**Product:** walking toy robot with a dart launcher

**Who and why**
- A toy brand sells action figures through toy chains and has them made under contract. It wants a figure that walks, flashes, makes sounds and shoots. Children from five play with it indoors, on hard floors.

**What it must do**
- Walk forward at 40 mm/s or more, arms swinging in step with the legs.
- Stand unaided, on or off, with the arms set anywhere.
- Let the child set each arm 80° or more up and down, and turn the head 25° or more each way.
- Fire one suction dart from the right forearm when a button is pressed.

**Limits**
- In the box, arms down: at most 240 mm high and 200 mm wide.
- At most 500 g with cells.
- Supply: 4.5 V from AA cells (LR6, 14.5 x 50.5 mm), as in the rest of the range. The cover opens only with a tool, and its screw stays with it.

**Safety and abuse**
- EN 71-1: the dart is at least 57 mm long, and parts a child can grip withstand a 90 N pull.
- The dart carries at most 0.08 J. Pencils and nails must not be fired.
- Moving joints must not pinch small fingers.
- Held legs, or 20 N on a hand, must not break anything.

**Business**
- 100,000 a year.
- At most 6.50 US dollars ex works, without cells.
- Two colour schemes from one set of moulds.

**The maker**
- A plastics moulder that assembles small electric toys.
- No mould may have more than three side slides.
- Assembly is by hand, with screwdrivers, glue and small presses.

The designer's answer:

## What the brief comes down to

A 400 g toy weighs 3.9 N, so walking needs little force. Abuse sets the sizes: held legs, forced arms, a 90 N pull and foreign objects in the muzzle. The price allows one motor. The slide limit means that shells split in two and that most openings lie on the seams.

## How it walks without falling over

| Option | Verdict |
|---|---|
| Driven wheels under fixed feet | Cheapest, but the legs do not walk |
| Feet that lift | With feet 44 wide and 56 apart, each sole ends 6 mm from the midline. The body must shift further than that at each step, or the soles must interlock. Either way it tips easily |
| Feet that shuffle on one-way rollers | **Chosen:** both feet stay down |

Each foot has a toe and a heel roller, 43.5 mm apart, with rubber tyres and ratchets. The foot that is pushed back grips, and the other rolls forward.

Crank pins at a radius of 3 mm run in slotted levers, 20 mm from the hip. The legs swing asin(3/20) = 8.6° each way. With 76.7 mm from hip to ankle, the body gains 2 x 2 x 76.7 x sin 8.6° = 46 mm a turn. The ratchet has 16 teeth under an 11 mm tyre, so each reversal can lose 2.2 mm, which leaves 42 mm.

A rigid ankle would lift one roller by 43.5 x sin 8.6° = 6.5 mm. A link parallel to each leg therefore keeps the sole level.

## One motor for legs and arms

Motors in the shoulders would add cost and would have to be kept in step. Instead a link runs from each leg lever to a hollow shoulder hub, 14 mm from its axis, and rocks it about 12° each way.

The 130-size motor stands upright in an 18 mm wide case, with its 15.1 mm flats across the robot. A worm would save stages, but it wastes more power. A crown gear and three spur stages give 24/8 x 34/10 x 36/10 x 36/10 = 132 to 1.

- **Torque:** 0.7 mN m x 132 x 0.7 efficiency = 0.065 N m at the crank, at 68 rpm.
- **Push at the sole in mid-swing, at worst:** 0.065/0.003 x 0.017/0.0767 = 4.8 N. That exceeds the toy's weight.
- **Speed:** 41.8 x 68/60 = 47 mm/s.

Held legs must not stall the motor, which could then give 3.7 mN m x 132 x 0.7 = 0.34 N m. A sprung dog clutch one stage before the crank slips near 0.17 N m.

Both legs hang on one hardened 4 mm pin. If a child leans 100 N on the head, each leg bends it by 50 N x 19 mm, or 150 N/mm². The two moments balance in the steel and not in the plastic case.

The price also rules out ball bearings. Most gears, the levers and the rollers run in plain moulded holes on steel pins.

## Arms a child can force

An O-ring between hub and shoulder pod lets the arm be aimed while the hub keeps rocking. A lug on the pod meets stops in the torso at 90° each way. Without them a forced arm would end up pulling its wires.

20 N at the fist, 84 mm out, is 1.7 N m, or about 140 N on the lug. That bends it to about 15 N/mm², well within ABS. A similar lug stops the head at 30°.

## A launcher meant to fire only its dart

A plain plunger would shoot anything that fits the bore. Here the plunger is a ring on a fixed 2 mm steel pin. The pin ends 4.4 mm ahead of the fired plunger, so the dart's hollow tail passes over it and a 2 mm nail stops on its tip.

The spring has 0.5 mm wire, a mean diameter of 5.5 mm and 8 coils, so 0.46 N/mm. It presses with 7.2 N cocked and 0.7 N after 14 mm. Its energy is (7.23 + 0.74)/2 x 0.014 = 0.056 J. With the button held down, the dart can be pushed about 1 mm deeper, which makes it 0.063 J. A spring 20% too strong would give 0.076 J.

## Materials and processes

At 100,000 a year every plastic piece earns its own mould. Walls are mostly 1.8 mm. Most ribs are 1.2 mm thick or less at the tip, so that the glossy outside shows few sinks.

| Pieces | Material | Process |
|---|---|---|
| Shells, feet, gear case, battery door, knob, dart stem | ABS | Injection moulding |
| Chest bezel, belt, upper arms | ABS | Moulded, then sprayed |
| Visor, chest and shoulder lenses | Clear red PS | Injection moulding |
| Muzzle, forearm shield | Clear red PC | Injection moulding |
| Gears, cranks, levers, links, hubs, rollers, pawls, plunger, button | Acetal | Injection moulding |
| Tyres, dart grip, dart cup | TPE | Moulded; the cup over the stem |
| Crankshaft, gear pins, guard pin | Steel C10C | Cold headed, zinc plated |
| Springs | Spring steel | Coiled |
| Cell contacts | Brass | Stamped, nickelled |
| Circuit board | FR4 | Etched |

PC goes where the toy is knocked, at muzzle and forearm. The bezel, belt and upper arms are separate pieces, so a second colour scheme needs other paint and no other mould.

The foot needs the most slides: one for each ankle hole and one for the toe. The left case half is located by the hip pin. The other four pins stand in slots 0.2 mm longer than wide, which take up unequal shrinkage.

Bought parts include the motor, its pinion, speaker, switch, LEDs, dowels, O-rings, screws and plugs.

## Power and wires

Three AA cells stand side by side in the backpack. They feed the board, where a diode and a 0.75 A resettable fuse come first. The switch turns on the sound chip and the motor's transistor.

The wires of three lamps pass through the neck and the hollow hubs. Silicone sleeves hold them in the neck and at the elbows, with slack at the joints. Seven keyed plugs meet the board's front edge.

## Building and opening it

1. Glue visor, shoulder lenses, bezel, belt and shield to their shells.
2. Press the pins into the right case half, load gears and motor, and close it.
3. Build the feet, close the legs round them, and hang the legs on the gearbox.
4. Close pods and forearms round the upper arms.
5. Lay board, speaker, gearbox, arms and head in the torso's back.
6. Plug in the leads and screw on the chest.

There are 36 tapping screws. Five of them open the torso for repair. The battery door has its own captive M2.5 screw. As it is undone, it lifts the door's lower end by about 3 mm, so the door needs no grip to be drawn off.

## Check against the brief

The model below still lacks three changes that this table calls for: at the launcher, the ankles and the cranks. The first two concern a child's safety and the third a held leg, so none of the moulds for these pieces may be released before they are drawn.

| Target | Verdict |
|---|---|
| 240 x 200 mm | Met: about 210 x 180 |
| 500 g | Met by estimate: about 400 g; weigh the first samples |
| 40 mm/s | 47 mm/s calculated on fresh cells; to be tested |
| Arms in step with legs | The arm links rock the hubs about 12° each way; whether the O-rings carry the arms along without slip is to be tested |
| Stands with arms anywhere | To be tested; with both arms back, the centre of mass is estimated 12 mm ahead of the heel rollers |
| Arms 80°, head 25° | Met: 90° and 30°. As it walks, the swing works an arm set at its stop back by up to 24° |
| One dart, fired by a button | Met: 2.1 mm of travel frees a 1.2 mm catch |
| Dart of 57 mm | Met: 59 mm |
| 0.08 J | Met: 0.063 J, or 0.076 J with the stronger spring |
| No pencils or nails | Not met for thin nails. The guard pin stops a 2 mm nail and a pencil's point, but wire under about 1.4 mm could slip past. The button must stay locked unless the dart's stem fills the bore, which costs at least one more piece; how the stem unlocks it has to be worked out, then tested |
| No pinching | Not met. A dome 0.8 mm inside the shin's hem closes the ankle in front, but the V between shin and instep stays open. Behind, the hem stands about 6 mm above the heel, 16 mm from the ankle's axis, and moves 16 x sin 8.6° = 2.4 mm up and down, which can catch a finger too. The instep must be cut back, and the hem raised over the heel, until a small finger stays free at both through the whole swing; how far has to be worked out, then tested. The gaps at hips and shoulders need the same sum |
| Held legs | Not met. The clutch protects motor and gears; the cranks' seats on the shaft are the weak spot. Once creep has eased their press fit, 0.17 N m on one flat gives 3 x 170/(3.4 x 1.12²) = 120 N/mm² at its edge, above acetal's yield of about 65, so the seats must be made longer or stronger, then tested |
| 20 N on a hand | The aim lug holds; the joints at ball and elbow are to be tested |
| 90 N pull | To be tested. Pulled by a raised grip, the battery door's ribs would reach about 65 N/mm², above ABS's yield. The door therefore has none and lies flat on the backpack, only 1.6 mm high, so that a child finds no hold there; its edges and all other parts are to be tested, and if an edge can be gripped, the door must be stiffened |
| 4.5 V, AA cells, tool, captive screw | Met: 3 x 1.5 V, with cells 14.7 mm apart in a 55.8 mm bay; a 2.2 mm washer keeps the screw's 2.5 mm thread |
| Two colour schemes | Met, by paint |
| Three slides a mould, hand assembly | Slides met: three at most, in the foot. Cell springs, board and leads are soldered, which the maker does not list; it must confirm that it can, or they must be bought ready soldered |
| 100,000 a year | Not shown. The processes suit it, but cavities, cycle times and assembly hours have to be worked out; output to be tested |
| 6.50 dollars | Not costed; one motor, plain bearings and headed pins serve it. The sum must be done before moulds are ordered |

The robot walks only forward, which the ratchets fix. The pawls fall by their own weight, so it must stand upright to grip.

design.py (build123d, millimetres) builds the pieces and their assembly, and ends with product, the parts list, where each made piece names the folder of its shop programs. Its other words: bodies: what moves as one, the first standing still; joins: how the copies of a body hold; joints: a tree, each at 0 in the pose drawn; after: joints that move first; holds_by: the pair that keeps a setting, or hand, or load; loose: taken away before the rest moves; stops: copies that meet at the end of a range; loops: pins that close a linkage; couples: gears, screws, belts and cables; followers: pushed along until they touch; rolls: how it runs on the floor; springs: their two ends; cables: drawn only; order: each copy with the way it comes from, and how far; show: about six seconds of the product at work; along: threaded on before the wire is fixed; yearly: how many are made in a year; spec: the ratings, loads, sizes and flows of such a product; drives: what moves each axis; tools: tool points with their payload. Part 1 of 4:

FILE: design.py
"""Walking toy robot with a dart launcher. Its left is +x and its front -y.

Each moulding is built in the frame of its mould: it parts at z = 0 and draws along z, and side = 1 or -1 names a half.
Helmet, torso and pods are drawn in the front view (x, height), legs and drive in the side view (y, height), forearms as (forward, up).
An outline is a list of corners (a, b) or (a, b, radius). A row of a loft is (station, from, to, below, above, fullness).
"""

import math
from bisect import bisect
from functools import cache
from itertools import accumulate

from build123d import *


def both_ways(half):
    """An outline that is symmetric about a = 0, from its right half."""
    return [*half, *((-a, *rest) for a, *rest in reversed(half) if a)]


def centred(rows):
    """Rows from (station, half width, below, above, fullness)."""
    return [(s, -wide, wide, *rest) for s, wide, *rest in rows]


# Mouldings and screws
WALL = 1.8
RIB = 1.2
ROOT_R = 0.4  # where a rib or boss meets its wall; more would leave sinks in the glossy outside
DRAFT, RIB_DRAFT = 1.5, 0.7
SHUT_OFF = 3  # draft of an edge beyond which the mould's halves shut on each other
PLAY = 0.15  # a side, between mouldings
GLUE = 0.06  # play on the diameter of a glued peg
PRESS = 0.06  # on the diameter of a press fit; knurls stand higher still, and are drawn plain
PIN_PRESS = 0.02  # a gear pin holds by its knurl, so that it need not stretch the ABS by over 1%
LEAD_IN = 0.3
PIN_SLOT, PEG_SLOT = 0.2, 0.3  # a slot is so much longer than wide, for two mouldings that shrink unlike
ON_STEEL, ON_PLASTIC = 0.15, 0.25  # on the diameter: a moulded hole that runs on a steel pin, or on a moulded one
IN_GEARS, IN_JOURNALS = 0.1, 0.15  # closer where teeth mesh: no two shafts part by over 0.13, and the contact ratio stays over 1.1
SMALL, LARGE, SCREW_L = 2.3, 2.6, 8  # tapping screws
SPIGOT, SCREW_FLOOR = 0.8, 1.5  # each boss enters its screw's well
LED_D, LED_FLANGE = 3, 1  # 3 mm lamp
WIRE_SLEEVE, SLEEVE_SEAT_R = (3, 1.6, 4), 1.3  # (outside, bore, length): two half shells squeeze it on the wires that cross a joint

# Axes, as (y, height)
SHOULDER_Z = 150.5
HIP, ANKLE = (9, 96.5), (14, 20)
LINK_OFFSET = (-13, -5)  # of the levelling link from hip and ankle
LEG_X, FOOT_X = 26, 28
CRANK_TURN = 30  # from where the legs stand side by side
LEFT_AIM, RIGHT_AIM = 4, -7  # arms set by hand on their hubs
AIM_STOP = 90  # each way, on the torso
NECK_STOP = 30

# Helmet
HELMET = centred([(172, 15, 14.5, 13.2, 2.1), (176.5, 17.1, 16.8, 15.8, 2.1), (182, 18.7, 19.2, 17.5, 2.1), (189, 19.3, 20.2, 18.2, 2.1),
                  (196, 18.3, 19.2, 17.3, 2.1), (201, 16.3, 17.2, 15.2, 2.1),
                  (205, 12.9, 13.8, 11.8, 2.1), (208, 7.8, 8.8, 6.8, 2), (209.3, 2.2, 2.6, 2, 2)])
VISOR = both_ways([(0, 198.2, 60), (15, 196.8, 2.5), (16.2, 189, 20), (14.6, 182.5, 5), (7, 179.2, 10), (0, 179)])
VISOR_FOOT = 5  # where its flange ends
FACE_GUARD = both_ways([(0, 200.2, 60), (13.5, 199, 2), (16.5, 202), (23, 202), (23, 173.6)])
CHEEK_GUARD = [(16.5, 202), (23, 202), (23, 173.6), (13, 173.6), (14.2, 190, 30)]
CREST_FRONT = both_ways([(0, 202.3, 9), (8, 203.6, 6), (12, 208), (12, 213)])
CREST_BACK = both_ways([(7, 189.5, 3), (10.5, 200, 10), (12, 208), (12, 213)])
CHIN = both_ways([(3.6, 172.6, 0.8), (3.6, 180.4, 0.8)])
CHIN_GROOVES = (175.2, 177.8)
BROW_Z, BROW_D = 205.6, 8
EAR_Z = 189.3
EAR = [(17, 0), (17, 7.6), (20.6, 7.3), (23.2, 6), (24.3, 3.9), (25.8, 2.6), (26.7, 0.8), (26.7, 0)]  # (x, radius)
EAR_ROOM = [(14, 0), (14, 5.9), (20.3, 5.5), (22.2, 4.4), (24, 1), (24, 0)]
NECK_Z, NECK_R, NECK_SPIGOT_R, NECK_BORE_R = 170, 12, 8, 5.2
NECK_FLANGE_Z, NECK_FLANGE_R, NECK_LUG_R, LUG_R = (165.6, 167), 10, 10.6, 2
NECK_WEB_Z = 170
NECK_RING, RING_CORD = 14, 1.5  # O-ring that brakes the neck
HEAD_SCREWS = [(0, 176.4), (0, 201.6)]
HEAD_LED = (0, 189, -2.5)

# Torso
TORSO = centred([(77.6, 7.5, 11, 6, 3), (81, 9.9, 18, 13, 3), (89, 11.7, 25, 20, 3.2), (95, 17, 27, 21.5, 2.6), (102, 26, 27.5, 22.3, 2.4),
                 (107, 28.2, 26.5, 22.8, 2.4), (113, 28, 21, 23.6, 2.6), (120, 29.6, 19, 24.8, 2.6), (128, 31, 20, 26, 2.6),
                 (137, 31.6, 21, 26.6, 2.6), (147, 31.4, 22, 26.4, 2.6), (156, 30.4, 21.5, 24, 2.6), (162, 28.2, 19.5, 19.8, 2.6),
                 (166, 24.5, 16, 15.3, 2.5), (168.2, 18.5, 12.4, 12, 2.4), (169, 12, 9, 9, 2.2)])
WAISTBAND = both_ways([(9, 111), (20, 112), (32, 112), (32, 104.6), (22, 106.6), (9, 107.2)])
BREASTPLATE = both_ways([(15, 122, 1), (20, 130, 4), (26.5, 135, 6), (29.4, 142, 10), (27.5, 157, 10), (22, 164.4, 3), (12.8, 166.4, 1), (11, 155)])
COLLAR_BAND = both_ways([(10, 154), (11.6, 167.4)])
BELLY_PLATES = [both_ways([(16.6, 117.2, 0.5), (14.4, 121.2, 0.5)]), both_ways([(9, 110), (19, 113, 0.5), (17, 116.4, 0.5)])]
FLANK_PLATE = [(18, 121.5, 1), (22.6, 129, 1), (27.6, 123, 1), (25.6, 114, 1), (20.4, 114, 1)]
EPAULETTE = [(14.4, 166.9, 0.3), (24.6, 164.6, 0.3), (24.6, 168.6, 0.6), (14.4, 170.8, 0.6)]
SOCKET = [(18, 0), (18, 14.5), (27, 17.2), (31.6, 18.8), (33, 18.4), (33.6, 6), (33.6, 0)]  # (x, radius) round the shoulder
SOCKET_ROOM = [(16, 0), (16, 12), (27.4, 15.4), (31.2, 16.6), (31.8, 6), (31.8, 0)]
COLLAR_R = 13.2
HIP_GAP = [(85, 10, 43, 12, 15, 3), (88, 8.6, 43.5, 16.5, 20.5, 2.8), (95, 10, 43, 17, 20.5, 2.3),
           (100, 13.5, 40, 16, 16.5, 2.1), (104.4, 18, 36, 12.5, 10.5, 2), (106.5, 23, 31, 6, 4, 2)]
HIP_WINDOW = [(-1.9, 85.3), (8.8, 86.8, 2.6), (9.6, 90.6), (12.2, 96), (11, 101), (-1.9, 101.6)]  # (from the seam, height)
BEZEL = both_ways([(9.6, 132.6, 2.5), (15.8, 153.6, 3), (13.6, 157.2, 2), (0, 157.8, 40)])
CHEST_LENS = both_ways([(0, 135.6, 1.2), (13.4, 153.6, 1)])
LENS_SLOT, LENS_SLOT_AT, LENS_SLOT_SLANT = (4.6, 1.4), (4.3, 145), 53
BEZEL_SEAT, BEZEL_FRONT = 23.5, 29
BEZEL_PEGS, PEG_D = [(-7.4, 136.6), (7.4, 136.6)], 2.4
CHEST_LED_Z = 147
BELT = both_ways([(4.6, 89.2, 1.5), (6.2, 95), (8.4, 98.2), (20.6, 102, 8), (25.6, 106.4, 0.6), (25.6, 108.6, 0.6), (20.6, 106.4, 8), (7, 106.4)])
BELT_ROLL = [(6, 102.4), (20.2, 103.4, 0.8), (20.2, 105.8, 0.8), (6, 105.8)]
BUCKLE = both_ways([(0, 94.6, 14), (7.6, 96.4, 2), (8.2, 108.6, 1), (6.2, 110.6, 1)])
BELT_PEGS = [(-11.5, 104), (11.5, 104)]
VENTS_Z, VENT_H, VENT_L = (116, 119.5, 123, 126.5), 1.3, 7
TORSO_SCREWS = [(0, 83.6), (-14.6, 133.5), (14.6, 133.5), (-17.8, 160.8), (17.8, 160.8)]
BULKHEAD_X, BULKHEAD_Z = 15.3, 111  # carries gear case and shoulder hub
CASE_STOP_Z, CASE_STOP_HALF = 160, 2.5  # a rib of each half keeps the gear case from rocking on its pegs
WEB_X, WEB_Z = 26.4, 141.5  # the hub's outer bearing
WIRE_WAY_Z, WIRE_WAY_H = 140.3, 5

# Backpack
PACK = both_ways([(25.5, 106.6, 1.5), (25.5, 166.4, 3), (18, 168.2, 6)])
PACK_Y, BAY_Y = 29.6, (13, 14.5)
CELL_L, CELL_D, CELL_PITCH = 50.3, 14.3, 14.7  # IEC LR6
BAY_Z, BAY_HALF = (109.2, 165), 22.3
DOOR_T, DOOR_TAB_W, DOOR_SCREW_Z, DOOR_SLIDE = 1.6, 4.4, 103, 2.2  # no raised grip: a child could pull the door off by it
DOOR_TOP, DOOR_TAB_L, DOOR_TAB_ROOT, DOOR_TAB_Z = BAY_Z[1] - 0.2, 1.8, 2.4, (-2.5, -1.3)  # the tabs start at the door's upper edge
DOOR_RIB_T, DOOR_RIB_H, DOOR_RIB_FROM = 1, 4.4, 114  # between the cells: they keep the door from bowing off its tabs
DOOR_SCREW_D, DOOR_SCREW_L = 2.5, 5  # M2.5; as it is undone it lifts the door's lower end
DOOR_NECK, DOOR_WASHER = (1.8, 2), (2.2, 5, 0.3)  # the washer cannot pass from the screw's neck over its thread
INSERT_D, INSERT_L, DOOR_PAD_R = 3.5, 4, 4.2  # brass insert M2.5, flush with the pad that the door's ear lies on
DIVIDER_X, DIVIDER_H = CELL_PITCH / 2, 4.4
STRIP, TAIL_X, DIMPLE_D, DIMPLE_H = 0.3, 12.2, 3.2, 0.6  # cell contacts
PLATE_TOP, PLATE_HALF, TAIL_W, TAIL_L, TAIL_R, TAIL_SLOT = 26.6, 6.2, 2.4, 3.4, 0.4, 1
GROOVE_LAP, GROOVE_GAP, GROOVE_RELIEF = 1.1, 0.4, 0.8  # a lip over each upright edge of a contact
BRIDGE_CELLS, END_CELLS = (TAIL_X - CELL_PITCH, TAIL_X), (CELL_PITCH - TAIL_X,)  # the cells' middles, from a plate's tail
CELL_SPRING = dict(wire=0.45, outer=5.4, active_coils=3, free_length=7.8)  # 2.6 N on the shortest cell, 4 on the longest

# Board, switch and speaker
BOARD_X, BOARD_Y, BOARD_Z, BOARD_T = 19.4, (-8, 12), (108.6, 143.2), 1.2
BOARD_FORKS_Z, BOARD_FORK_L = (111.8, 127.6), 6
SWITCH, SWITCH_TRAVEL = (2.2, 122), 2
KNOB_L, KNOB_H, KNOB_SLOT_L = 4, 7, 7
SWITCH_PINS, SWITCH_LEGS, SWITCH_HOLES = (-2, 0, 2), (-4.1, 4.1), (0.9, 1.5)  # slide switch SS-12F
POWER_PLUG = dict(pitch=2, wide=5.9, deep=7.6, high=4.8, pins=6.25, hole=0.75, proud=2)  # JST PH, side entry
SIGNAL_PLUG = dict(pitch=1.25, wide=4.25, deep=5.5, high=3.5, pins=4.45, hole=0.5, proud=1.2)  # Molex PicoBlade, side entry
POWER_Z = {"cells": 140.1, "motor": 134}  # the sockets stand along the board's front edge and face the open torso
SIGNAL_Z = {name: 128.7 - 4.45 * k for k, name in enumerate(("speaker", "visor", "muzzle", "shield", "chest"))}
SOCKETS = {name: (z, plug) for row, plug in ((POWER_Z, POWER_PLUG), (SIGNAL_Z, SIGNAL_PLUG)) for name, z in row.items()}
SPEAKER_X, SPEAKER = -23.7, (-1.9, 129)

# Shoulder pod, about the shoulder axis: rings (x, drop, radius, tilt)
POD = [(33, 0, 19.6, 0), (36, 0, 21.8, 0), (41, 0, 22.6, 3), (47, 0.2, 22, 8), (50.6, 0.8, 20, 12), (52.2, 1.4, 18.6, 13)]
POD_CAP = [(50.6, 1.4, 18.2, 13), (53.2, 2.4, 16.6, 13), (54.6, 3.4, 13.6, 13), (55.2, 4, 10, 13)]
POD_LIP = [(47, -25.6), (62, -25.6), (62, 20)]  # cut away, to blunt the edge round the ball
POD_FACE = [(33.9, 0), (33.9, 6), (34.9, 25)]  # (x, radius)
POD_RIB = [(39.6, 20), (41.2, 24.4), (48, 24), (50, 18.6)]  # (x, radius)
POD_LENS = [(36, 15, 4), (50, 15, 5), (46, -5, 2), (40.8, -8.6, 1.5), (36, -5, 2)]
POD_LENS_RIBS = [(42.7, 10.4, 10.4), (42.2, 4.6, 9.4), (41.3, -1.6, 7.2)]  # (x, height, length)
POD_LENS_PEGS = [(40.6, -4.4), (40.6, 7.5)]
POD_SCREWS = [(41.2, -14), (41.2, 14.6)]
HUB_R, HUB_BORE_R, HUB_X, HUB_FLANGE_X, HUB_FLANGE_R = 6, 3.6, (11.7, 45.4), (36, 38.6), 8
HUB_LEVER_W, HUB_COLLAR_R, HUB_COLLAR_Y = 8.4, 8.4, -2.4
POD_NECK_R, POD_NECK_X = 8.3, 27.3  # turns in the torso's wall
AIM_LUG_X, AIM_LUG_HALF, AIM_LUG_R, AIM_STOP_T = 30.9, 4, 13.4, 2.4
HUB_RING, HUB_RING_X = 10, 43.6  # O-ring that holds the aim

# Upper arm, from the middle of its ball along the line to the elbow
BALL_X, BALL_DROP, BALL_R, BALL_RIM = 48.3, 3.6, 14.3, -2.2
ARM_WALL = 2.1
ELBOW_X, ELBOW, FOREARM_PITCH = 66.5, (-16.2, -24.8), 26  # ELBOW: (y, z) from the shoulder axis
LAUNCHER_YAW, FIST_YAW = 10, 2
UPPER_ARM = [(-8, 5, 9, 1.5, 1.5, 2), (-5, 3.5, 13.6, 5, 5, 2), (1, 4, 17, 8.2, 7.8, 2.1), (8, 6.2, 20.4, 7, 9.8, 2.2),
             (15, 9.2, 23.4, 4.8, 11.6, 2.2), (18.5, 9.8, 24.6, 5, 12, 2.2), (21, 9.6, 26, 8.2, 11.8, 2.1),
             (23.5, 8, 28.4, 9.5, 11.6, 2), (28, 7.9, 28.5, 11.4, 10.7, 2), (34, 9, 28.2, 12, 8, 2)]
ELBOW_BAND_U, ELBOW_BAND_H = (-4.2, -1), 1.1
CUFF_DEPTH, CUFF_R, CUFF_COLLAR = 5.6, 11.3, 4.2
# Three lugs on the cuff lie in closed pockets of the forearm; (along the upper arm, across it) from the elbow
TOP_LUG, TOP_LUG_HALF, TOP_LUG_R = [(-2.95, 8), (0.25, 8), (0.1, 16), (-2.8, 16)], 5.5, 15
SIDE_LUG, SIDE_LUG_R = [(2.75, 0), (2.9, -1.6), (4.2, -3.6), (5.9, -3.6), (6.05, 0), (4.1, 4), (2.85, 4)], (8.6, 13.2)
LUG_PLAY = 0.08
ARM_SCREW = (6.4, 1.6)
CUFF_RIB, CUFF_RIB_TIP = (18.2, 25), 4.6  # keeps the cuff round and holds the wires' sleeve

# Launcher and dart
LAUNCHER = centred([(0, 13, 13, 13, 2), (2.5, 15.6, 15.6, 15.6, 2), (8, 17.6, 17.6, 17.6, 2),
                    (16, 18.2, 18.2, 18.2, 2), (26, 17.4, 17.4, 17.4, 2), (34, 15.4, 15.4, 15.4, 2), (39.5, 13, 13, 13, 2)])
COWL = [(1.5, -22), (16, -22), (17, -12, 1), (23, -7, 1), (23, 7, 1), (17, 12, 1), (16, 22), (1.5, 22)]
SIDE_PLATE = [(3.5, -5.5, 1), (9, -8, 1), (15, -8, 1), (20.5, -4.5, 1), (20.5, 4.5, 1), (15, 8, 1), (9, 8, 1), (3.5, 5.5, 1)]
TOP_PLATE = [(6, 15, 0.5), (20, 13.6, 1), (27, 11.6, 1), (33, 14.6, 0.5), (26, 22), (6, 22)]
SPINE = [(5, 14), (34, 12), (33, 16.4, 0.5), (27, 19.6, 1), (11, 21, 1), (6, 19, 1)]
SPINE_ROOM = [(8, 13), (29, 12), (26.4, 17.7, 0.5), (11.4, 19.2, 0.5), (8, 17.8)]
SPINE_HALF = 7.4
SIGHT, SIGHT_HALF = [(7, 18.6), (14.6, 18.6), (14.4, 22.5, 0.5), (8.4, 22, 0.6)], 1.6
SPINE_PAD, SPINE_STUD_U = [(21, -2.4), (25, -4), (31.4, -2.2), (31.4, 2.2), (25, 4), (21, 2.4)], 25  # (forward, across)
FRONT_LUG = [(27.5, -3.8, 0.8), (35, -2.6, 0.8), (35, 2.6, 0.8), (27.5, 3.8, 0.8)]
LAUNCHER_SCREWS = [(10.5, 11.8), (27, -9.4)]
MUZZLE_R, MUZZLE_U, MUZZLE_FLANGE_R = 11.2, (36.2, 44), 12.2
MUZZLE_SEAT_R = 10.8  # a ring rib in the launcher backs the flange
MUZZLE_GATE_R = 11.5  # a flat on the flange keeps the gate's stub clear of the groove
BARREL_CIRCLE, BARREL_D, BARREL_L = 7.9, 5, (4.5, 8.5)
MUZZLE_LED_U = 41.2
STEM_D, DART_L, CUP_D, CUP_L = 4.4, 59, 16, 13  # EN 71-1 asks 57 or more of a suction dart
DART_COLLAR_D, DART_COLLAR_L = 5.4, 1
TENON = [(0, 1.8), (1, 1.8), (1.1, 1.3), (2.9, 1.3), (3, 1.8), (7.2, 1.8), (7.5, 1.5), (7.5, 0)]  # (length, radius) in the cup
TENON_SLOT = (4, 6.4, 1.2)  # (from, to, width): the cup is moulded through it and into the groove
BUTTON_U, BUTTON_T, BUTTON_TOP, BUTTON_TRAVEL = 18, 3.6, 24, 2.1
PLUNGER_R, PLUNGER_L, PLUNGER_FLOOR, PLUNGER_TRAVEL, NOSE_L, SPRING_SEAT_U = 4.3, 6, 1.2, 14, 2.4, 8
GUARD_D, GUARD_WIRE, GUARD_HEAD_D, GUARD_HEAD_T, GUARD_TIP_U = 2, 3.2, 7, 1, 37
CATCH_V, FRAME_V, FRAME_HALF, BUTTON_SEAT_V, STOP_BRACE_V = -3.1, (-5.6, 8.2), 6.3, -12.4, 13
TUBE_R, GRIP_T, GRIP_L, LIP_W, LIP_T, LIP_PRESS = 3.8, 1, 3, 1.6, 0.6, 0.3  # the muzzle's guide tube and its soft cap
MAIN_SPRING = dict(wire=0.5, outer=6, active_coils=8, free_length=22.6)
BUTTON_SPRING = dict(wire=0.35, outer=4, active_coils=5, free_length=9)

# Left forearm, fist and shield
FOREARM = [(0, -13, 14, 13.4, 13, 2.2), (3, -14.6, 16, 16, 16, 2.3), (11, -15.6, 17.2, 17.6, 17.8, 2.3), (23, -15.6, 16.8, 17.2, 16.8, 2.3),
           (33, -14, 14.8, 14.6, 14.2, 2.3), (37.5, -11.6, 12.2, 11.6, 12.8, 2.4)]
FIST = [(32, -7.6, 8.4, 3.6, 9.6, 3.5), (39, -8.8, 9.6, 3.6, 11.4, 4),
        (45, -9.6, 10.4, 3.6, 13.4, 4.5), (54, -9.4, 10.4, 3.6, 13.4, 4.5), (57, -7.8, 9, 2.8, 11.4, 4.5)]
FINGER_GAPS_V = (-3.2, 3.6)
THUMB_ROOM = [(41, 7), (50.6, 7), (50.6, 11.8), (42, 14)]
THUMB = [(38, 6), (52.6, 6), (53.6, 13.2, 0.8), (46, 14.6, 1), (41.5, 17, 1), (39.5, 14, 1)]
VAMBRACE = [(1.5, -22), (23, -22), (23, 22), (1.5, 22)]
FOREARM_PLATES = [[(12.5, 14.6, 0.6), (22, 14, 0.6), (22, 22), (12.5, 22)],
                  [(25, 13.6, 0.6), (34, 11.8, 0.6), (34, 22), (25, 22)], [(24, -13.4, 0.6), (34, -12, 0.6), (34, -22), (24, -22)]]
ELBOW_PLATE = [(4, -5, 1), (16, -5, 1), (16, 8, 1), (6, 8, 1)]
WRIST_LUG = [(25, -1.8, 0.8), (33, -1.4, 0.8), (33, 3.4, 0.8), (25, 4.2, 0.8)]
FOREARM_SCREWS = [(12, 8), (30, -5.5)]
GUSSET, GUSSETS_V = [(36.6, 2.8), (50, 2.8), (50, 3.9), (36.6, 9.6)], (-4.4, 3.6)  # (forward, out): brace the wrist under the shield
SHIELD = [(18, -8.6, 1.5), (40, -10.6, 20), (56, -8.6, 2), (56, 7, 2), (40, 8.6, 20), (18, 6, 1.5)]
SHIELD_CROWN = [(14, 19.6), (30, 22.4), (40, 21.4), (60, 13.4)]  # (forward, out)
SHIELD_BASE, SHIELD_WALL = 3.8, 1.6
SHIELD_GRID_U, SHIELD_GRID_V = range(21, 55, 3), range(-6, 4, 3)
SHIELD_REEDS_U, SHIELD_REED_H = [21 + 1.6 * k for k in range(21)], 0.25
SHIELD_BOSS, SHIELD_BOSS_D, SHIELD_BOSS_OUT = (35.8, -1.5), 9, 22.9
SHIELD_BARRELS, SHIELD_BARREL_OUT = (-5, 3.4), 9.4
SHIELD_POSTS, SHIELD_POST_SPANS = [(23.5, 1), (47, 0)], [(15, 20), (1.8, 17.8)]
SHIELD_LED, SHIELD_LED_OUT = (30.5, 2.6), 11.4

# Leg, drawn as the left one: below is its inner side
LEG = [(20, -9, 30.6, 20.6, 24.4, 4), (30, -13, 29.8, 19.4, 22.8, 3.6), (38, -13.6, 26.8, 17.2, 19.8, 2.9), (48, -13.6, 21.8, 14.8, 15.8, 2.6),
       (56, -15.8, 17.2, 13.4, 13.3, 2.5), (63, -17.8, 13.6, 13, 12.6, 2.6), (70, -18.2, 11, 13.2, 12.2, 2.6), (79, -18.4, 11, 13.6, 11.9, 2.6),
       (88, -18.4, 13, 13.3, 11.8, 2.6), (94, -16.4, 13.6, 11.4, 11.1, 2.4),
       (99, -12, 12.2, 8.6, 9.3, 2.2), (102.6, -6.4, 8.6, 4.8, 5.6, 2), (104, -1.6, 4, 1.8, 2, 2)]
THIGH_PLATE = [(-23, 82), (-12, 76, 6), (0, 73.6, 10), (16, 79), (16, 108), (-23, 108)]
THIGH_PAD = [(-8.6, 78.6, 1.5), (2.6, 78.6, 1.5), (2.6, 97, 1.5), (-5.6, 97, 1.5)]
THIGH_SLOTS_Z = (82.4, 87, 91.6)
KNEE, KNEE_D, KNEE_OUT = (6, 68), 13.6, (18, 14.8)
GREAVE = [(-24, 64.6), (-2, 60.6, 20), (14, 62, 6), (24, 66), (36, 15), (-24, 15)]
KNEE_RING = [(-24, 64.2), (-2, 60.2), (-2, 58.4), (-24, 62.2)]
KNEE_FLARE = [(11.6, 60.6), (24, 58), (24, 66.4), (13.4, 64)]
SHIN_BANDS = [[(-22, z + 2.4), (-5, z), (-5, z - 4.4), (-22, z - 2.4)]
              for z in (47.6, 41)] + [[(15, z), (34, z + 4), (34, z - 3), (18, z - 7)] for z in (53, 43)]
CALF_PLATE = [(-7.6, 57, 1), (10.6, 57, 2), (15, 44, 10), (22.4, 33, 3), (14, 26, 2), (0, 26, 3), (-4.2, 34, 6), (-4, 50, 6)]
CALF_SLOTS = [(7, 43.6, 14), (7.6, 37.6, 15)]  # (y, height, length)
HEM = [(-26, 6), (42, 6), (42, 25), (24, 23), (4, 22.6), (-4, 24.6, 10), (-10.8, 31.6, 10), (-13.6, 34.8, 3), (-26, 35.4)]
HEM_RISE = 0.3  # at the seam, so that the drafted hem still clears the foot at its sides
HEM_LIP_R, HEM_LIP_Y = 0.2, -2  # ahead of this the hem cuts the wall at a sharp angle, and its inner edge is rounded
ANKLE_D, ANKLE_OUT, ANKLE_PIN_D = 21, 25, 6
LEG_SCREWS, LEG_TIES = [(-8.7, 45.6), (-11, 73), (19, 36)], (180, 180, 15)
SLOT_WALL = 9.5  # from the seam to the thigh's wall at the link pin
SLEEVE_D, SLEEVE_END, KEY, KEY_D = 7.2, 5, (-0.4, 98.2), 3.6  # the lever's two pegs in the thigh

# Foot, above its seam with the sole
SEAM_Z, SOLE_Z = 3, 1.2
FOOT = centred([(-38, 6.5, 0, 7, 2.6), (-36.8, 12, 0, 13, 2.7), (-34.4, 16.6, 0, 18.4, 2.8), (-30.6, 20, 0, 23.8, 2.8), (-26, 21.6, 0, 27.2, 2.8),
                (-21, 22, 0, 28.2, 2.8), (-17, 22, 0, 27.2, 2.8), (-13, 21.6, 0, 23.4, 2.8), (-8, 21, 0, 19.2, 2.8), (0, 20, 0, 16.4, 2.8),
                (14, 19.3, 0, 16, 3), (25, 18.4, 0, 16, 3), (31, 15, 0, 14.6, 2.8), (33.6, 9.6, 0, 11, 2.6), (34.6, 5, 0, 7, 2.4)])
SKIRT = [(-42, -1), (38, -1), (38, 9), (28, 8), (22, 3.4, 2), (-3, 3.4, 1), (-12, 12.4, 1), (-19, 12.4, 1), (-24, 18, 1), (-26.6, 33), (-42, 33)]
INSTEP = [(-24.9, 10), (-16.6, 10), (-17.6, 33), (-24.5, 33)]
STRIPES_Z, STRIPE_L = (13, 19), 19.6
CHEEK_HALF, TOWER_R = 19.8, 6.6
ANKLE_GUARD = [(0, 27.3), (4, 26.8), (8, 25.7), (11, 24.3), (13.4, 22.4), (15, 20)]  # (x, radius) about the ankle, 0.8 inside the shin
GUARD_TOP, GUARD_BACK, LINK_WINDOW_Y = 32, 9, (-6.7, 6.2)
ROLLERS_Y, ROLLER_D, TYRE_D, TYRE_W, RATCHET_R, RATCHET_W, RATCHET_TEETH = (-24, 19.5), 7.2, 11, 8, (3.7, 4.6), 3.4, 16
PAWL_BACK, PAWL_LIFT, AXLE_D, TYRE_STRETCH = 8.6, 15, 2, 0.4  # a tooth lifts the pawl by 6 degrees
RAIL_X, FOOT_PIN_D, FOOT_PIN_L, PIN_END_PLAY = (6.3, 7.9), 3, 18, 0.4  # ISO 2338: the length may be 0.5 more or less
POST_X, POST_T = RAIL_X[1] - 0.5, 1.4  # the foot's ribs over the sole's rails
RATCHET_START, RATCHET_HOOK = 66, 3  # degrees: the first tooth's root, and how far its tip overhangs
PAWL = [(1.7, 3.4), (3.5, 3.3), (7.4, 0.4), (9.4, 1.2), (4.4, 4.7), (2.95, 4.6)]  # from the roller's axle
SOLE_SCREWS, SOLE_WELL = [(-13.6, -10), (13.6, -10), (0, 9)], 2.1

# Drive
MODULE, SHIFT, BACKLASH = 0.5, 0.35, 0.14
PINION_T, CROWN_T, SECOND_T, WHEEL_T, SMALL_T = 8, 24, 34, 36, 10  # 132 to 1
CRANK, CRANK_R, CRANK_PIN_D = (1.5, 115), 3, 3.6
TRAIN_ANGLES = (237, 117.5, 60)  # from each shaft to the one that drives it
CASE_IN, CASE_OUT, GEAR_ROOM, CASE_PEG = 7.7, 9, (-6.9, 4.4), (0, 126.4)
CASE_FRONT, CASE_BACK = -16, 6.9  # its faces round the motor
CASE = [(-7.6, 88.2, 3), (0, 88.2, 3), (12.8, 93, 3), (12.8, 124, 3), (CASE_BACK, 131, 2),
        (CASE_BACK, 163.4, 2.1), (CASE_FRONT, 163.4, 2.6), (CASE_FRONT, 127, 3), (-21, 120, 6), (-20.4, 109, 6), (-15.6, 97, 6)]
CASE_FILLET = RIB / 2  # inside, between wall and floor
CASE_SCREWS, CASE_TIES = [(8.4, 103.4), (3, 132.6), (-12.1, 132.6)], (0, 0, 180)
MOTOR_ABOVE = 12  # its face over the crown gear's pin
PIN_D, GEAR_PIN_L, GEAR_PIN_KNURL = 2, 16, 1.8
HIP_PIN_D, HIP_PIN_L, LINK_PIN_L, HIP_BOSS_X = 4, 40, 50, 2  # ISO 8734, hardened; each end stands in a blind bore
SHAFT_D, SHAFT_SEAT_D, SHAFT_COLLAR_D, SHAFT_COLLAR_T, SHAFT_FLAT = 3, 3.5, 4.6, 1.2, 1
CRANKSHAFT_HALF, CRANK_HUB_X, CRANK_HUB_D = 10.5, 7.1, 5.4
LEVER_X, ARM_PIN, HUB_ARM, LINK_W, LINK_T, LINK_STUD_D = (11.7, 14), (-11, 104), 14, 4.6, 2.2, 3.2
KEEPER_R, KEEPER_ANGLE, KEEPER_SWING, KEEPER_L, KEEPER_HEAD_D = 12.6, 137, 9, 6, 7  # from the hip: the screw that keeps a lever on its pin
LEVEL_W, LEVEL_BAR, LEVEL_HUB, LEVEL_EYE_D = 5.6, (-5.4, -2.2), (-13.4, -1.4), 6.4  # levelling link, across from the foot's middle
CROWN_X, SECOND_X, CLUTCH_X, OUTPUT_X, DOG_H = (-3.9, -2.7), (-6.75, -4.75), (-3.4, -1.4), (1.1, 4.1), 0.8  # each wheel across the case
DOG_HALF = (19.3, 10.2)  # degrees, at root and tip: flanks of 31 degrees
CLUTCH_SPRING = dict(wire=0.35, outer=3.2, active_coils=3, free_length=5.2)  # centred by its pin; 3.7 N, and 5.5 N as the dogs pass

# Motor, size 130
DC_MOTOR_D = 20.1  # can diameter
DC_MOTOR_FLATS = [15.1]  # thickness over the can's flats; none if it is round
DC_MOTOR_BODY = 25  # length of the can and its end cap
DC_MOTOR_CAP = 5  # length of the end cap
DC_MOTOR_TABS = 3  # length of the terminals behind it
DC_MOTOR_SHAFT = 2  # shaft diameter, round
DC_MOTOR_SHAFT_L = 9  # shaft's end from the front
DC_MOTOR_BOSS = 6.1  # boss round the shaft, diameter
DC_MOTOR_BOSS_H = 1.6  # boss height
DC_MOTOR_SCREWS = []  # threads in the front from the middle, along x; none if it is clamped
DC_MOTOR_THREAD = 0  # their thread
DC_MOTOR_VENTS = []  # cooling windows in the can, height; none if closed

# Speaker
SPEAKER_D = 28  # outside diameter
SPEAKER_H = 5  # depth over all
SPEAKER_RIM = 2  # width of the gasket on the rim
SPEAKER_RIM_H = 0.6  # gasket thickness
SPEAKER_TRAY = 2.6  # basket depth, rim to floor
SPEAKER_FLOOR = 22  # diameter of the basket's floor
SPEAKER_CUP = 13.5  # magnet cup diameter
SPEAKER_VENT = 2.2  # vents in the floor


# ---- Shapes that all mouldings are built from

FRONT, SIDE = Location(Plane.XZ), Location(Plane.YZ)
FAR = 45  # beyond any wall


def tan(degrees):
    return math.tan(math.radians(degrees))


def polar(centre, radius, degrees):
    return centre[0] + radius * math.cos(math.radians(degrees)), centre[1] + radius * math.sin(math.radians(degrees))


def bearing(a, b):
    return math.degrees(math.atan2(b[1] - a[1], b[0] - a[0]))


def flipped(corners):
    return [(-a, *rest) for a, *rest in corners]


def oblong(a0, a1, b0, b1, radius=0):
    return [(a0, b0, radius), (a1, b0, radius), (a1, b1, radius), (a0, b1, radius)]


def pill(a, b, long, wide):
    return oblong(a - long / 2, a + long / 2, b - wide / 2, b + wide / 2, 0.45 * wide)


def outline(corners, grow=0.0, z=0.0):
    """The wire through corners at height z, moved outward by grow."""
    spots = [Vector(c[0], c[1], z) for c in corners]
    turn = math.copysign(1, sum(a.X * b.Y - a.Y * b.X for a, b in zip(spots, spots[1:] + spots[:1])))
    runs = []
    for k, corner in enumerate(corners):
        a, b = (spots[k] - spots[k - 1]).normalized(), (spots[(k + 1) % len(spots)] - spots[k]).normalized()
        tip = spots[k] + (a + b).cross(Vector(0, 0, turn)) * (grow / (1 + a.dot(b)))
        if len(corner) < 3 or not corner[2]:
            runs.append([tip])
            continue
        radius, half = max(corner[2] + grow * math.copysign(1, turn * a.cross(b).Z), 0.1), math.acos(a.dot(b)) / 2
        runs.append([tip - a * (radius * math.tan(half)),
                     tip + (b - a).normalized() * (radius / math.cos(half) - radius), tip + b * (radius * math.tan(half))])
    edges = []
    for run, after in zip(runs, runs[1:] + runs[:1]):
        if len(run) > 1:
            edges.append(Edge.make_three_point_arc(*run))
        edges.append(Edge.make_line(run[-1], after[0]))
    return Wire(edges)


def prism(corners, z0, z1, draft=RIB_DRAFT, grow=0.0):
    """The outline drawn from z0 to z1, narrowing by draft on the way."""
    if not draft:
        return Solid.extrude(Face(outline(corners, grow, z0)), (0, 0, z1 - z0))
    rims = [outline(corners, grow, z0), outline(corners, grow - abs(z1 - z0) * tan(draft), z1)]
    if any(any(corner[2:]) for corner in corners):
        return Solid.make_loft(rims, ruled=True)
    flats = [Wire.make_polygon([a @ 0, a @ 1, b @ 1, b @ 0]) for a, b in zip(*(rim.edges() for rim in rims))]
    return Solid(Shell([Face(wire) for wire in (*rims, *flats)]))


def rod(d, z0, z1, at=(0, 0), draft=0.0):
    """A pin of diameter d at z0, narrowing by draft toward z1."""
    plane, long = Plane((*at, z0), x_dir=(0.8, 0.6, 0), z_dir=(0, 0, z1 - z0)), abs(z1 - z0)
    return Solid.make_cone(d / 2, d / 2 - long * tan(draft), long, plane) if draft else Solid.make_cylinder(d / 2, long, plane)


def turned(profile, axis, side=0, past=0.0):
    """A profile of (along, radius) turned about "X", "Y" or "Z": all round, or the half on that side, carried past the parting."""
    face = Face(Wire.make_polygon([{"X": (s, r, 0), "Y": (-r, s, 0), "Z": (r, 0, s)}[axis] for s, r in profile]))
    line = getattr(Axis, axis)
    if not side:
        return Solid.revolve(face if axis == "Z" else face.rotate(line, 90), 360, line)
    return Solid.revolve(face.rotate(line, -90 * side), 360, line) - rod(900, -side * past, -side * 200)


def bore(d, mouth, end, at=(0, 0), lead=LEAD_IN):
    """A hole along z, with a lead-in at its mouth."""
    way = math.copysign(1, end - mouth)
    profile = [(mouth - way * 0.1, 0), (mouth - way * 0.1, d / 2 + lead + 0.1), (mouth + way * lead, d / 2), (end, d / 2), (end, 0)]
    return turned(profile, "Z").rotate(Axis.Z, 37).moved(Pos(*at))


def slot(d, travel, mouth, end, at, toward, lead=0.0):
    """A hole along z that is longer by travel on its line to another hole, with a lead-in at its mouth."""
    def rim(r, z):
        ends = [Edge.make_three_point_arc(*((way * (travel / 2 + a), way * b, z) for a, b in ((0, -r), (r, 0), (0, r)))) for way in (1, -1)]
        return Wire([ends[0], Edge.make_line(ends[0] @ 1, ends[1] @ 0), ends[1], Edge.make_line(ends[1] @ 1, ends[0] @ 0)])

    way = math.copysign(1, end - mouth)
    hole = Solid.extrude(Face(rim(d / 2, mouth)), (0, 0, end - mouth))
    if lead:
        hole += Solid.make_loft([rim(d / 2 + lead + 0.1, mouth - way * 0.1), rim(d / 2, mouth + way * lead)], ruled=True)
    return hole.rotate(Axis.Z, bearing(at, toward)).moved(Pos(*at))


def peg_holes(d, mouth, end, spots):
    """A round hole for the first of two pegs, and a slot for the second."""
    return [rod(d, mouth, end, spots[0]), slot(d, PEG_SLOT, mouth, end, spots[1], spots[0])]


def fused(first, *rest):
    return first.fuse(*rest) if rest else first


def within(solid, room):
    return Compound((solid & room).solids())


def section(row, side, past, lean, steep, lying):
    """Half a rounded outline at one station. Fullness 2 is an ellipse and 5 nearly square; its sides lean in by the draft."""
    s, a0, a1, below, above, power = row
    high, middle, half = (above if side > 0 else below) + past, (a0 + a1) / 2, (a1 - a0) / 2
    slope = min(tan(DRAFT) * steep * high, 0.6 * half)
    spot = lambda a, h: (*((s + lean * h, a) if lying else (a, s + lean * h)), side * (h - past))
    turns = [k * math.pi / 400 for k in range(401)]
    rise = [math.sin(t) ** (2 / power) if 0 < k < 400 else 0 for k, t in enumerate(turns)]
    fine = [spot(middle + (half - slope * r) * math.copysign(abs(math.cos(t)) ** (2 / power), math.cos(t)), high * r) for t, r in zip(turns, rise)]
    run = [0, *accumulate(map(math.dist, fine, fine[1:]))]
    marks = [(bisect(run, at := run[-1] * k / 16) - 1, at) for k in range(1, 16)]
    between = lambda i, at: [a + (b - a) * ((at - run[i]) / (run[i + 1] - run[i])) for a, b in zip(fine[i], fine[i + 1])]
    points = [Vector(*p) for p in (fine[0], *(between(i, at) for i, at in marks), fine[-1])]
    ways = [(Vector(spot(-slope, way * high)) - spot(0, 0)).normalized() * (run[-1] / 16) for way in (1, -1)]
    return Wire([Edge.make_spline(points, ways, parameters=list(range(17)), scale=False), Edge.make_line(points[-1], points[0])])


def even(rows, count):
    """Rows at even steps, on curves that pass through the given ones and never overshoot them."""
    steps = [math.hypot(b[0] - a[0], max(abs(v - u) for u, v in zip(a[1:-1], b[1:-1]))) for a, b in zip(rows, rows[1:])]
    rates = [[(v - u) / h for u, v in zip(a, b)] for a, b, h in zip(rows, rows[1:], steps)]
    slopes = [rates[0], *([2 * p * q / (p + q) if p * q > 0 else 0 for p, q in zip(a, b)] for a, b in zip(rates, rates[1:])), rates[-1]]
    out = []
    for i in range(count):
        s, k = i * sum(steps) / (count - 1), 0
        while k < len(steps) - 1 and s > steps[k]:
            s, k = s - steps[k], k + 1
        t, h = s / steps[k], steps[k]
        out.append([(1 + 2 * t) * (1 - t) ** 2 * a + t * (1 - t) ** 2 * h * p + t * t * (3 - 2 * t) * b + t * t * (t - 1) * h * q
                    for a, b, p, q in zip(rows[k], rows[k + 1], slopes[k], slopes[k + 1])])
    return out


def grown(rows, grow, opened):
    """The rows of the surface that lies grow outside (or inside) the given one. An opened end, "start" or "end", runs on past the given one."""
    fine, out = even(rows, 500), []
    ends = [(-2 * abs(grow) if "start" in opened else -grow), (2 * abs(grow) if "end" in opened else grow)]
    for row in even(rows, 60):
        s = row[0] + ends[0] + (ends[1] - ends[0]) * (row[0] - rows[0][0]) / (rows[-1][0] - rows[0][0])
        at = min(max(s, rows[0][0]), rows[-1][0]) if grow < 0 else s
        near = [(r, math.copysign(math.sqrt(max(grow**2 - (r[0] - at) ** 2, 0)), grow))
                for r in fine if abs(r[0] - at) <= abs(grow) + 0.01] if abs(grow) > 0.35 else [(row, grow)]
        out.append([s, *(way * (max if grow > 0 else min)(way * r[i] + g for r, g in near) for i, way in ((1, -1), (2, 1), (3, 1), (4, 1))), row[5]])
    return out


def skin(rows, side, grow=0.0, past=0.0, lying=False, opened=(), ends=DRAFT):
    """Half of the smooth body through rows, along y (lying: along x), grown by grow and carried past the parting; ends: their draft."""
    rows = even(grown(rows, grow, opened) if grow else rows, min(2 * len(rows) + 6, 34))
    wires = []
    for k, row in enumerate(rows):
        a, b = rows[max(k - 1, 0)], rows[min(k + 1, len(rows) - 1)]
        steep = min(math.hypot(1, max(abs(b[1] - a[1]), abs(b[2] - a[2])) / (b[0] - a[0])), 4)
        wires.append(section(row, side, past, tan(ends) * (1 - 2 * k / (len(rows) - 1)), steep, lying))
    return Solid.make_loft(wires)


def raised(surface, side, *outlines, draft=1.0):
    """Plates: what lies under a grown surface within the outlines."""
    return within(surface, fused(*(prism(o, -side, side * 32, draft) for o in outlines)))


def sunk(surface, side, start, *outlines):
    """Recesses: what lies over a surface within the outlines, from height start outward."""
    return fused(*(prism(o, side * start, side * 32, -1.0) for o in outlines)) - surface


def head_d(screw):
    return 1.9 * screw


def bosses(spots, screw, side):
    """The posts that screws bite into; each stands over the parting by its spigot."""
    return [rod(2 * screw, -side * SPIGOT, side * FAR, at, -1) for at in spots]


def pilots(spots, screw, side):
    return [rod(0.8 * screw, -side * (SPIGOT + 0.4), side * 4 * screw, at, 0.6) for at in spots]


def ties(spots, angles, wide, side, tip=0.0, long=9):
    """Webs that join bosses to the wall beside them, where a slit would be too narrow for steel."""
    return [rib(0, long, -wide / 2, wide / 2, side, tip + 0.3).rotate(Axis.Z, angle).moved(Pos(*at))
            for at, angle in zip(spots, angles) if angle is not None]


def wells(spots, screw, side):
    """The tubes that screws are put down."""
    return [rod(head_d(screw) + 0.5 + 2 * RIB, 0, side * FAR, at, -1) for at in spots]


def well_bores(spots, screw, side, grow=0.0):
    return [rod(head_d(screw) + 0.5 + 2 * grow, side * (SPIGOT + SCREW_FLOOR - grow), side * FAR, at, -1) for at in spots]


def screw_holes(spots, screw, side):
    """In each well: the bore for the head, the hole for the shank and the seat for the boss."""
    return [*well_bores(spots, screw, side), *(rod(screw + 0.2, -side, side * 4, at) for at in spots),
            *(rod(2 * screw + 0.2, -side, side * SPIGOT, at) for at in spots)]


def rib(a0, a1, b0, b1, side, tip=0.0, root=30.0):
    """A rib with these sizes at its tip, which thickens toward the wall."""
    return prism(oblong(a0, a1, b0, b1), side * tip, side * root, -RIB_DRAFT)


def trimmed(features, middle, holes=()):
    """Ribs and bosses, with their blind holes, cut off in the middle of the wall."""
    return within(fused(*features).cut(*holes) if holes else fused(*features), middle)


def ribbed(room, side, *ribs):
    """What is left of a sculpted room round these ribs, with their roots rounded."""
    core = room.cut(*ribs).solid()
    return core.fillet(ROOT_R, [edge for edge in new_edges(room, *ribs, combined=core) if side * edge.center().Z > 0])

def rooted(feature, z, side):
    """A rib or boss with a rounded root, on its patch of the flat wall that begins at height z and lies toward side."""
    low, high = (box := feature.bounding_box()).min, box.max
    both = (feature + prism(oblong(low.X - 1, high.X + 1, low.Y - 1, high.Y + 1), z, z + side * RIB, 0)).solid()
    floor = both.faces().filter_by(Plane.XY).sort_by(lambda face: abs(face.center().Z - z))[0]
    return both.fillet(ROOT_R, floor.inner_wires()[0].edges())


# ---- Head


def neck_bore(side, grow=0.0):
    """A web across it squeezes the sleeve on the wires."""
    r, waist = NECK_BORE_R + grow, SLEEVE_SEAT_R + grow
    return turned([(160, 0), (160, r), (NECK_WEB_Z - 0.8 + grow, r), (NECK_WEB_Z - 0.7 + grow, waist),
                   (NECK_WEB_Z + 0.7 - grow, waist), (NECK_WEB_Z + 0.8 - grow, r), (175, r), (175, 0)], "Y", side, 1.3)


def neck(side):
    """Neck, spigot with the O-ring's groove, and flange; its shoulders are shallow cones, for draft."""
    low, high, groove = *NECK_FLANGE_Z, NECK_RING / 2
    return turned([(low - 0.5, 0), (low, NECK_FLANGE_R), (high - 0.1, NECK_FLANGE_R), (high + 0.05, NECK_SPIGOT_R), (high + 0.55, NECK_SPIGOT_R),
                   (high + 0.65, groove), (high + 2.35, groove), (high + 2.45, NECK_SPIGOT_R),
                   (NECK_Z, NECK_SPIGOT_R), (NECK_Z + 0.25, NECK_R), (NECK_Z + 3, NECK_R + 0.4), (NECK_Z + 3, 0)], "Y", side)


def ears(side, profile, past=0.0):
    return [Pos(0, EAR_Z) * turned([(way * x, r) for x, r in profile], "X", side, past) for way in (1, -1)]


def visor_window(grow=0.0):
    return prism(VISOR, VISOR_FOOT, 24, 1, grow + 0.2)


def make_helmet_front():
    with BuildPart() as helmet:
        add(skin(HELMET, 1))
        add(raised(skin(HELMET, 1, 0.7), 1, FACE_GUARD, CREST_FRONT))
        add(within(skin(HELMET, 1, 1.7), prism(CHIN, 9, 24, 2)))
        add(sunk(skin(HELMET, 1, 1.2), 1, 10, *(pill(0, z, 5.2, 1) for z in CHIN_GROOVES)), mode=Mode.SUBTRACT)
        add(within(skin(HELMET, 1, 1.5), prism(pill(0, BROW_Z, BROW_D, 4.6), 1, 20, 2)))
        add([neck(1), *ears(1, EAR)])
        add(skin(HELMET, 1, -WALL, 1), mode=Mode.SUBTRACT)
        add([neck_bore(1), *ears(1, EAR_ROOM, 1.3)], mode=Mode.SUBTRACT)
        add(trimmed(bosses(HEAD_SCREWS, SMALL, 1), skin(HELMET, 1, -WALL / 2, 1.5), pilots(HEAD_SCREWS, SMALL, 1)))
        add(visor_window(), mode=Mode.SUBTRACT)
    return helmet.part


def make_helmet_back():
    x, z, front = HEAD_LED
    with BuildPart() as helmet:
        add(skin(HELMET, -1))
        add(raised(skin(HELMET, -1, 0.7), -1, CHEEK_GUARD, flipped(CHEEK_GUARD), CREST_BACK))
        add([neck(-1), *ears(-1, EAR)])
        add(skin(HELMET, -1, -WALL, 1), mode=Mode.SUBTRACT)
        add([neck_bore(-1), *ears(-1, EAR_ROOM, 1.3)], mode=Mode.SUBTRACT)
        lamp_post = rod(LED_D + 2 * RIB + 0.2, front, -FAR, (x, z), -1)
        lead_slot = rib(x - 5, x + 5, z - 0.6, z + 0.6, 1, front - 7, 1)
        add(trimmed([*wells(HEAD_SCREWS, SMALL, -1), lamp_post],
                    skin(HELMET, -1, -WALL / 2, 1.5), [rod(LED_D + 0.3, front + 1, -FAR, (x, z), 1), lead_slot]))
        add(neck_lug())
        add(screw_holes(HEAD_SCREWS, SMALL, -1), mode=Mode.SUBTRACT)
    return helmet.part


def neck_lug():
    """The tooth on the flange that stops the head before its wires twist."""
    low, high = NECK_FLANGE_Z
    tooth = prism([(-LUG_R, NECK_FLANGE_R - 1), (LUG_R, NECK_FLANGE_R - 1),
                   (LUG_R, NECK_LUG_R + LUG_R, LUG_R - 0.05), (-LUG_R, NECK_LUG_R + LUG_R, LUG_R - 0.05)], low - 0.1, high - 0.3, 0)
    return tooth.rotate(Axis.X, -90)


def make_visor():
    with BuildPart() as visor:
        add(within(skin(HELMET, 1, 0.3), visor_window(-PLAY)))
        add(within(skin(HELMET, 1, -WALL - 0.03, 1), prism(VISOR, VISOR_FOOT, 24, 1, 1.1)))  # flange, glued inside the helmet
        add(skin(HELMET, 1, -WALL - 1.1, 1), mode=Mode.SUBTRACT)
        add(within(skin(HELMET, 1, -1.3, 1), prism(VISOR, 4, 24, 1, -1.5)), mode=Mode.SUBTRACT)
        add([rod(2 * SMALL + 1.1, 0, 30, at, 1) for at in HEAD_SCREWS], mode=Mode.SUBTRACT)  # clears the bosses
    return visor.part


# ---- Torso


def sockets(side, profile, past=0.0):
    return [Pos(0, SHOULDER_Z) * turned([(way * x, r) for x, r in profile], "X", side, past) for way in (1, -1)]


def torso_room(side, depth=WALL, past=1.0):
    grow = WALL - depth
    return fused(skin(TORSO, side, -depth, past), *sockets(side, [(x + grow * (x > 20), r + grow * (r > 0)) for x, r in SOCKET_ROOM], past + 0.2))


def vents(grow=0.0):
    """Notches in the chest's seam, for the sound."""
    return [prism(oblong(-34, -24.6, z - VENT_H / 2, z + VENT_H / 2), -1, VENT_L + grow, 1, grow) for z in VENTS_Z]


def torso_openings(side, grow=0.0):
    """Notches in the seam: neck, shoulders and hips, and the knob's slot behind. Where a hip's gap grazes the wall, a window blunts its edge."""
    high = NECK_FLANGE_Z[1]
    hips = [skin([(s + grow * (s > 100) - grow * (s < 86), *sorted((way * (a0 - grow), way * (a1 + grow))), below + grow, above + grow, n)
                  for s, a0, a1, below, above, n in HIP_GAP], side, 0, 1.6, ends=SHUT_OFF) for way in (1, -1)]
    neck_hole = turned([(high - 3, 0), (high - 3, NECK_FLANGE_R + 0.3), (high, NECK_FLANGE_R + 0.3), (high + 0.15, NECK_SPIGOT_R + 0.2 + grow),
                        (NECK_Z + 2, NECK_SPIGOT_R + 0.2 + grow), (NECK_Z + 2, 0)], "Y", side, 1.7)
    hub, pod = HUB_R + PLAY + grow, POD_NECK_R + 0.2 + grow
    shoulders = sockets(side, [(10, 0), (10, hub), (WEB_X + 1.4, hub), (WEB_X + 1.4, pod), (36, pod), (36, 0)], 1.8)
    window = HIP_WINDOW if side < 0 else flipped(HIP_WINDOW)
    notches = [FRONT.inverse() * SIDE * prism(window, way * 7, way * 22, 0, grow) for way in (1, -1)]
    if side < 0:
        notches += [prism(oblong(26, 34, SWITCH[1] - KNOB_SLOT_L / 2, SWITCH[1] + KNOB_SLOT_L / 2), 1, -SWITCH[0] - 1.9 - grow, SHUT_OFF, grow + 0.1)]
        (y, z), r = HIP, SLEEVE_D / 2 + 2 + grow
        sleeve = [(-1.9, z - r - 0.3), (y + r, z - r, r - 0.3), (y + r, z + r, r - 0.3), (-1.9, z + r + 0.3)]
        notches += [FRONT.inverse() * SIDE * prism(sleeve, way * 9.5, way * 21, 0) for way in (1, -1)]  # room for the hip's sleeve
    return [*hips, neck_hole, *shoulders, *notches]


def torso_outside(side):
    collar = turned([(NECK_Z - 2.4, 0), (NECK_Z - 2.4, COLLAR_R), (NECK_Z - 0.4, COLLAR_R - 0.4), (NECK_Z + 0.25, 0)], "Y", side)
    straps = [prism(o, 0, side * 5.5, 3) for o in (EPAULETTE, flipped(EPAULETTE))]
    return [*sockets(side, SOCKET), collar, *straps]


def bulkheads(side):
    return [rib(way * BULKHEAD_X - RIB / 2, way * BULKHEAD_X + RIB / 2, BULKHEAD_Z, 172, side, -1.5) for way in (1, -1)]


def bulkhead_notches(side):
    """For the gear case's pegs and for the wires."""
    pegs = Pos(0, CASE_PEG[1]) * turned([(-20, 0), (-20, 2.1), (20, 2.1), (20, 0)], "X")
    return [pegs, prism(oblong(-19, 17, WIRE_WAY_Z - WIRE_WAY_H / 2, WIRE_WAY_Z + WIRE_WAY_H / 2), -side, side * (21 if side > 0 else 12))]


def torso_ribs(side):
    """Webs for the hubs, stops for the gear case and at the board's corners, and the forks in which board and speaker stand."""
    ribs = [rib(way * WEB_X - RIB / 2, way * WEB_X + RIB / 2, WEB_Z, 172, side) for way in (1, -1)]
    case_face = -CASE_FRONT if side > 0 else CASE_BACK
    ribs += [rib(-CASE_STOP_HALF, CASE_STOP_HALF, CASE_STOP_Z - RIB / 2, CASE_STOP_Z + RIB / 2, side, case_face + PLAY)]
    edge = -BOARD_Y[0] if side > 0 else BOARD_Y[1]
    ribs += [rib(x, BOARD_X + BOARD_T - 0.3, z - 1.1, z + 1.1, side, edge - 1.5) for x, z in zip((BOARD_X - 1.9, BULKHEAD_X), BOARD_Z)]
    ribs += [rib(BULKHEAD_X, 34, z - RIB / 2, z + RIB / 2, side, edge - BOARD_FORK_L) for z in BOARD_FORKS_Z] * (side < 0)
    ribs += [rib(-34, -BULKHEAD_X, SPEAKER[1] + way * 7.6 - RIB / 2, SPEAKER[1] + way * 7.6 + RIB / 2, side, 9.4 - side * SPEAKER[0]) for way in (1, -1)]
    return ribs


def aim_stops():
    """The pods' lugs meet these, so that a forced arm bears on the torso and the drive feels only the O-ring's friction."""
    spans = [sorted(SHOULDER_Z + way * (AIM_LUG_R - t) for t in (0, AIM_STOP_T)) for way in (1, -1)]
    return [rib(*sorted((way * WEB_X, way * 33)), *span, -1, AIM_LUG_HALF - 0.08) for way in (1, -1) for span in spans]


def torso_rib_notches(side):
    edge = -BOARD_Y[0] if side > 0 else BOARD_Y[1]
    board = prism(oblong(BOARD_X - 0.1, BOARD_X + BOARD_T + 0.1, BOARD_Z[0] - 0.1, BOARD_Z[1] + 0.1), side * (edge + 0.1), 0, 0)
    speaker = SIDE * turned([(SPEAKER_X - 0.1, 0), (SPEAKER_X - 0.1, 14.1), (SPEAKER_X + 1.25, 14.1), (SPEAKER_X + 1.25, 0)],
                            "Z").moved(Pos(*SPEAKER))
    return [board, FRONT.inverse() * speaker]


def bezel_seat(grow=0.0):
    return prism(BEZEL, BEZEL_SEAT - grow, 32, -1.0, PLAY + grow)


def make_torso_front():
    with BuildPart() as torso:
        add(skin(TORSO, 1))
        add(raised(skin(TORSO, 1, 0.9), 1, BREASTPLATE, WAISTBAND))
        add(raised(skin(TORSO, 1, 0.5), 1, COLLAR_BAND, *BELLY_PLATES, FLANK_PLATE, flipped(FLANK_PLATE)))
        add(torso_outside(1))
        add(ribbed(torso_room(1), 1, *bulkheads(1)), mode=Mode.SUBTRACT)
        pad = prism(BEZEL, BEZEL_SEAT - WALL, 32, -1.0, WALL)  # floor of the bezel's seat
        add(trimmed([pad, *torso_ribs(1), *bosses(TORSO_SCREWS, LARGE, 1)],
                    torso_room(1, WALL / 2, 1.5), torso_rib_notches(1)))
        add([*pilots(TORSO_SCREWS, LARGE, 1), *bulkhead_notches(1)], mode=Mode.SUBTRACT)
        add(bezel_seat(), mode=Mode.SUBTRACT)
        add([*torso_openings(1), *vents()], mode=Mode.SUBTRACT)
        add([*(rod(PEG_D, 14, 32, at) for at in BELT_PEGS), *(rod(PEG_D, 20, 32, at) for at in BEZEL_PEGS),
             rod(LED_D + GLUE, 20, 32, (0, CHEST_LED_Z))], mode=Mode.SUBTRACT)
    return torso.part


def battery_bay():
    """Its floor is rounded into the sides; at the ends it stays square, for the contacts to stand on."""
    side_r = WALL / 2
    bay, ends = (prism(oblong(-half, half, *BAY_Z, r), -BAY_Y[1], -FAR, -RIB_DRAFT) for half, r in ((BAY_HALF, 1), (BAY_HALF - side_r - 0.2, 0)))
    return bay.fillet(side_r, bay.edges().group_by(Axis.Z)[-1]) + ends


def door_slots(reach=6, grow=0.0):
    """Slots through the backpack's roof for the door's tabs, which lie between the cells."""
    half = DOOR_TAB_W / 2 + PLAY
    return [prism(oblong(x - half, x + half, PACK_Y - 2.6, PACK_Y - 1.2), BAY_Z[1] - 0.5, BAY_Z[1] + reach, -RIB_DRAFT, grow).rotate(Axis.X, -90)
            for x in (-DIVIDER_X, DIVIDER_X)]


def contact_slots(grow=0.0):
    spans, half = [(BAY_Z[0], BAY_Z[0] + TAIL_SLOT), (BAY_Z[1] - TAIL_SLOT, BAY_Z[1])], TAIL_W / 2 + PLAY
    return [prism(oblong(x - half, x + half, *span), -BAY_Y[0] + 3, -BAY_Y[1] - 0.5, 0, grow) for x in (-TAIL_X, TAIL_X) for span in spans]


def contact_grooves():
    """The posts at the contacts' upright edges, and the grooves in them. Each groove is relieved into the wall, to give its steel strength."""
    posts, grooves = [], []
    for end, way in zip(BAY_Z, (1, -1)):
        for cell, outward in ((-1, -1), (0, 1), (1, -1), (1, 1)):
            edge = cell * CELL_PITCH + outward * PLATE_HALF
            box = lambda across, along: oblong(*sorted(way * (edge + outward * a) for a in across), *sorted(end + way * t for t in along))
            posts.append(prism(box((-GROOVE_LAP, 2), (-0.4, GROOVE_GAP + RIB)), 0.5 - BAY_Y[1], 1 - PLATE_TOP, 0.55))
            grooves.append(prism(box((-GROOVE_LAP - 1, PLAY), (-GROOVE_RELIEF, GROOVE_GAP)), -BAY_Y[1], -32, -0.55))
    return posts, grooves


def door_pad():
    """The screw clamps the door's ear and its washer on this pad and on the insert in it."""
    r = DOOR_PAD_R
    return prism(both_ways([(r, DOOR_SCREW_Z - DOOR_SLIDE - r, 0.9 * r), (r, BAY_Z[0] - 1)]), -20, -PACK_Y, 1)
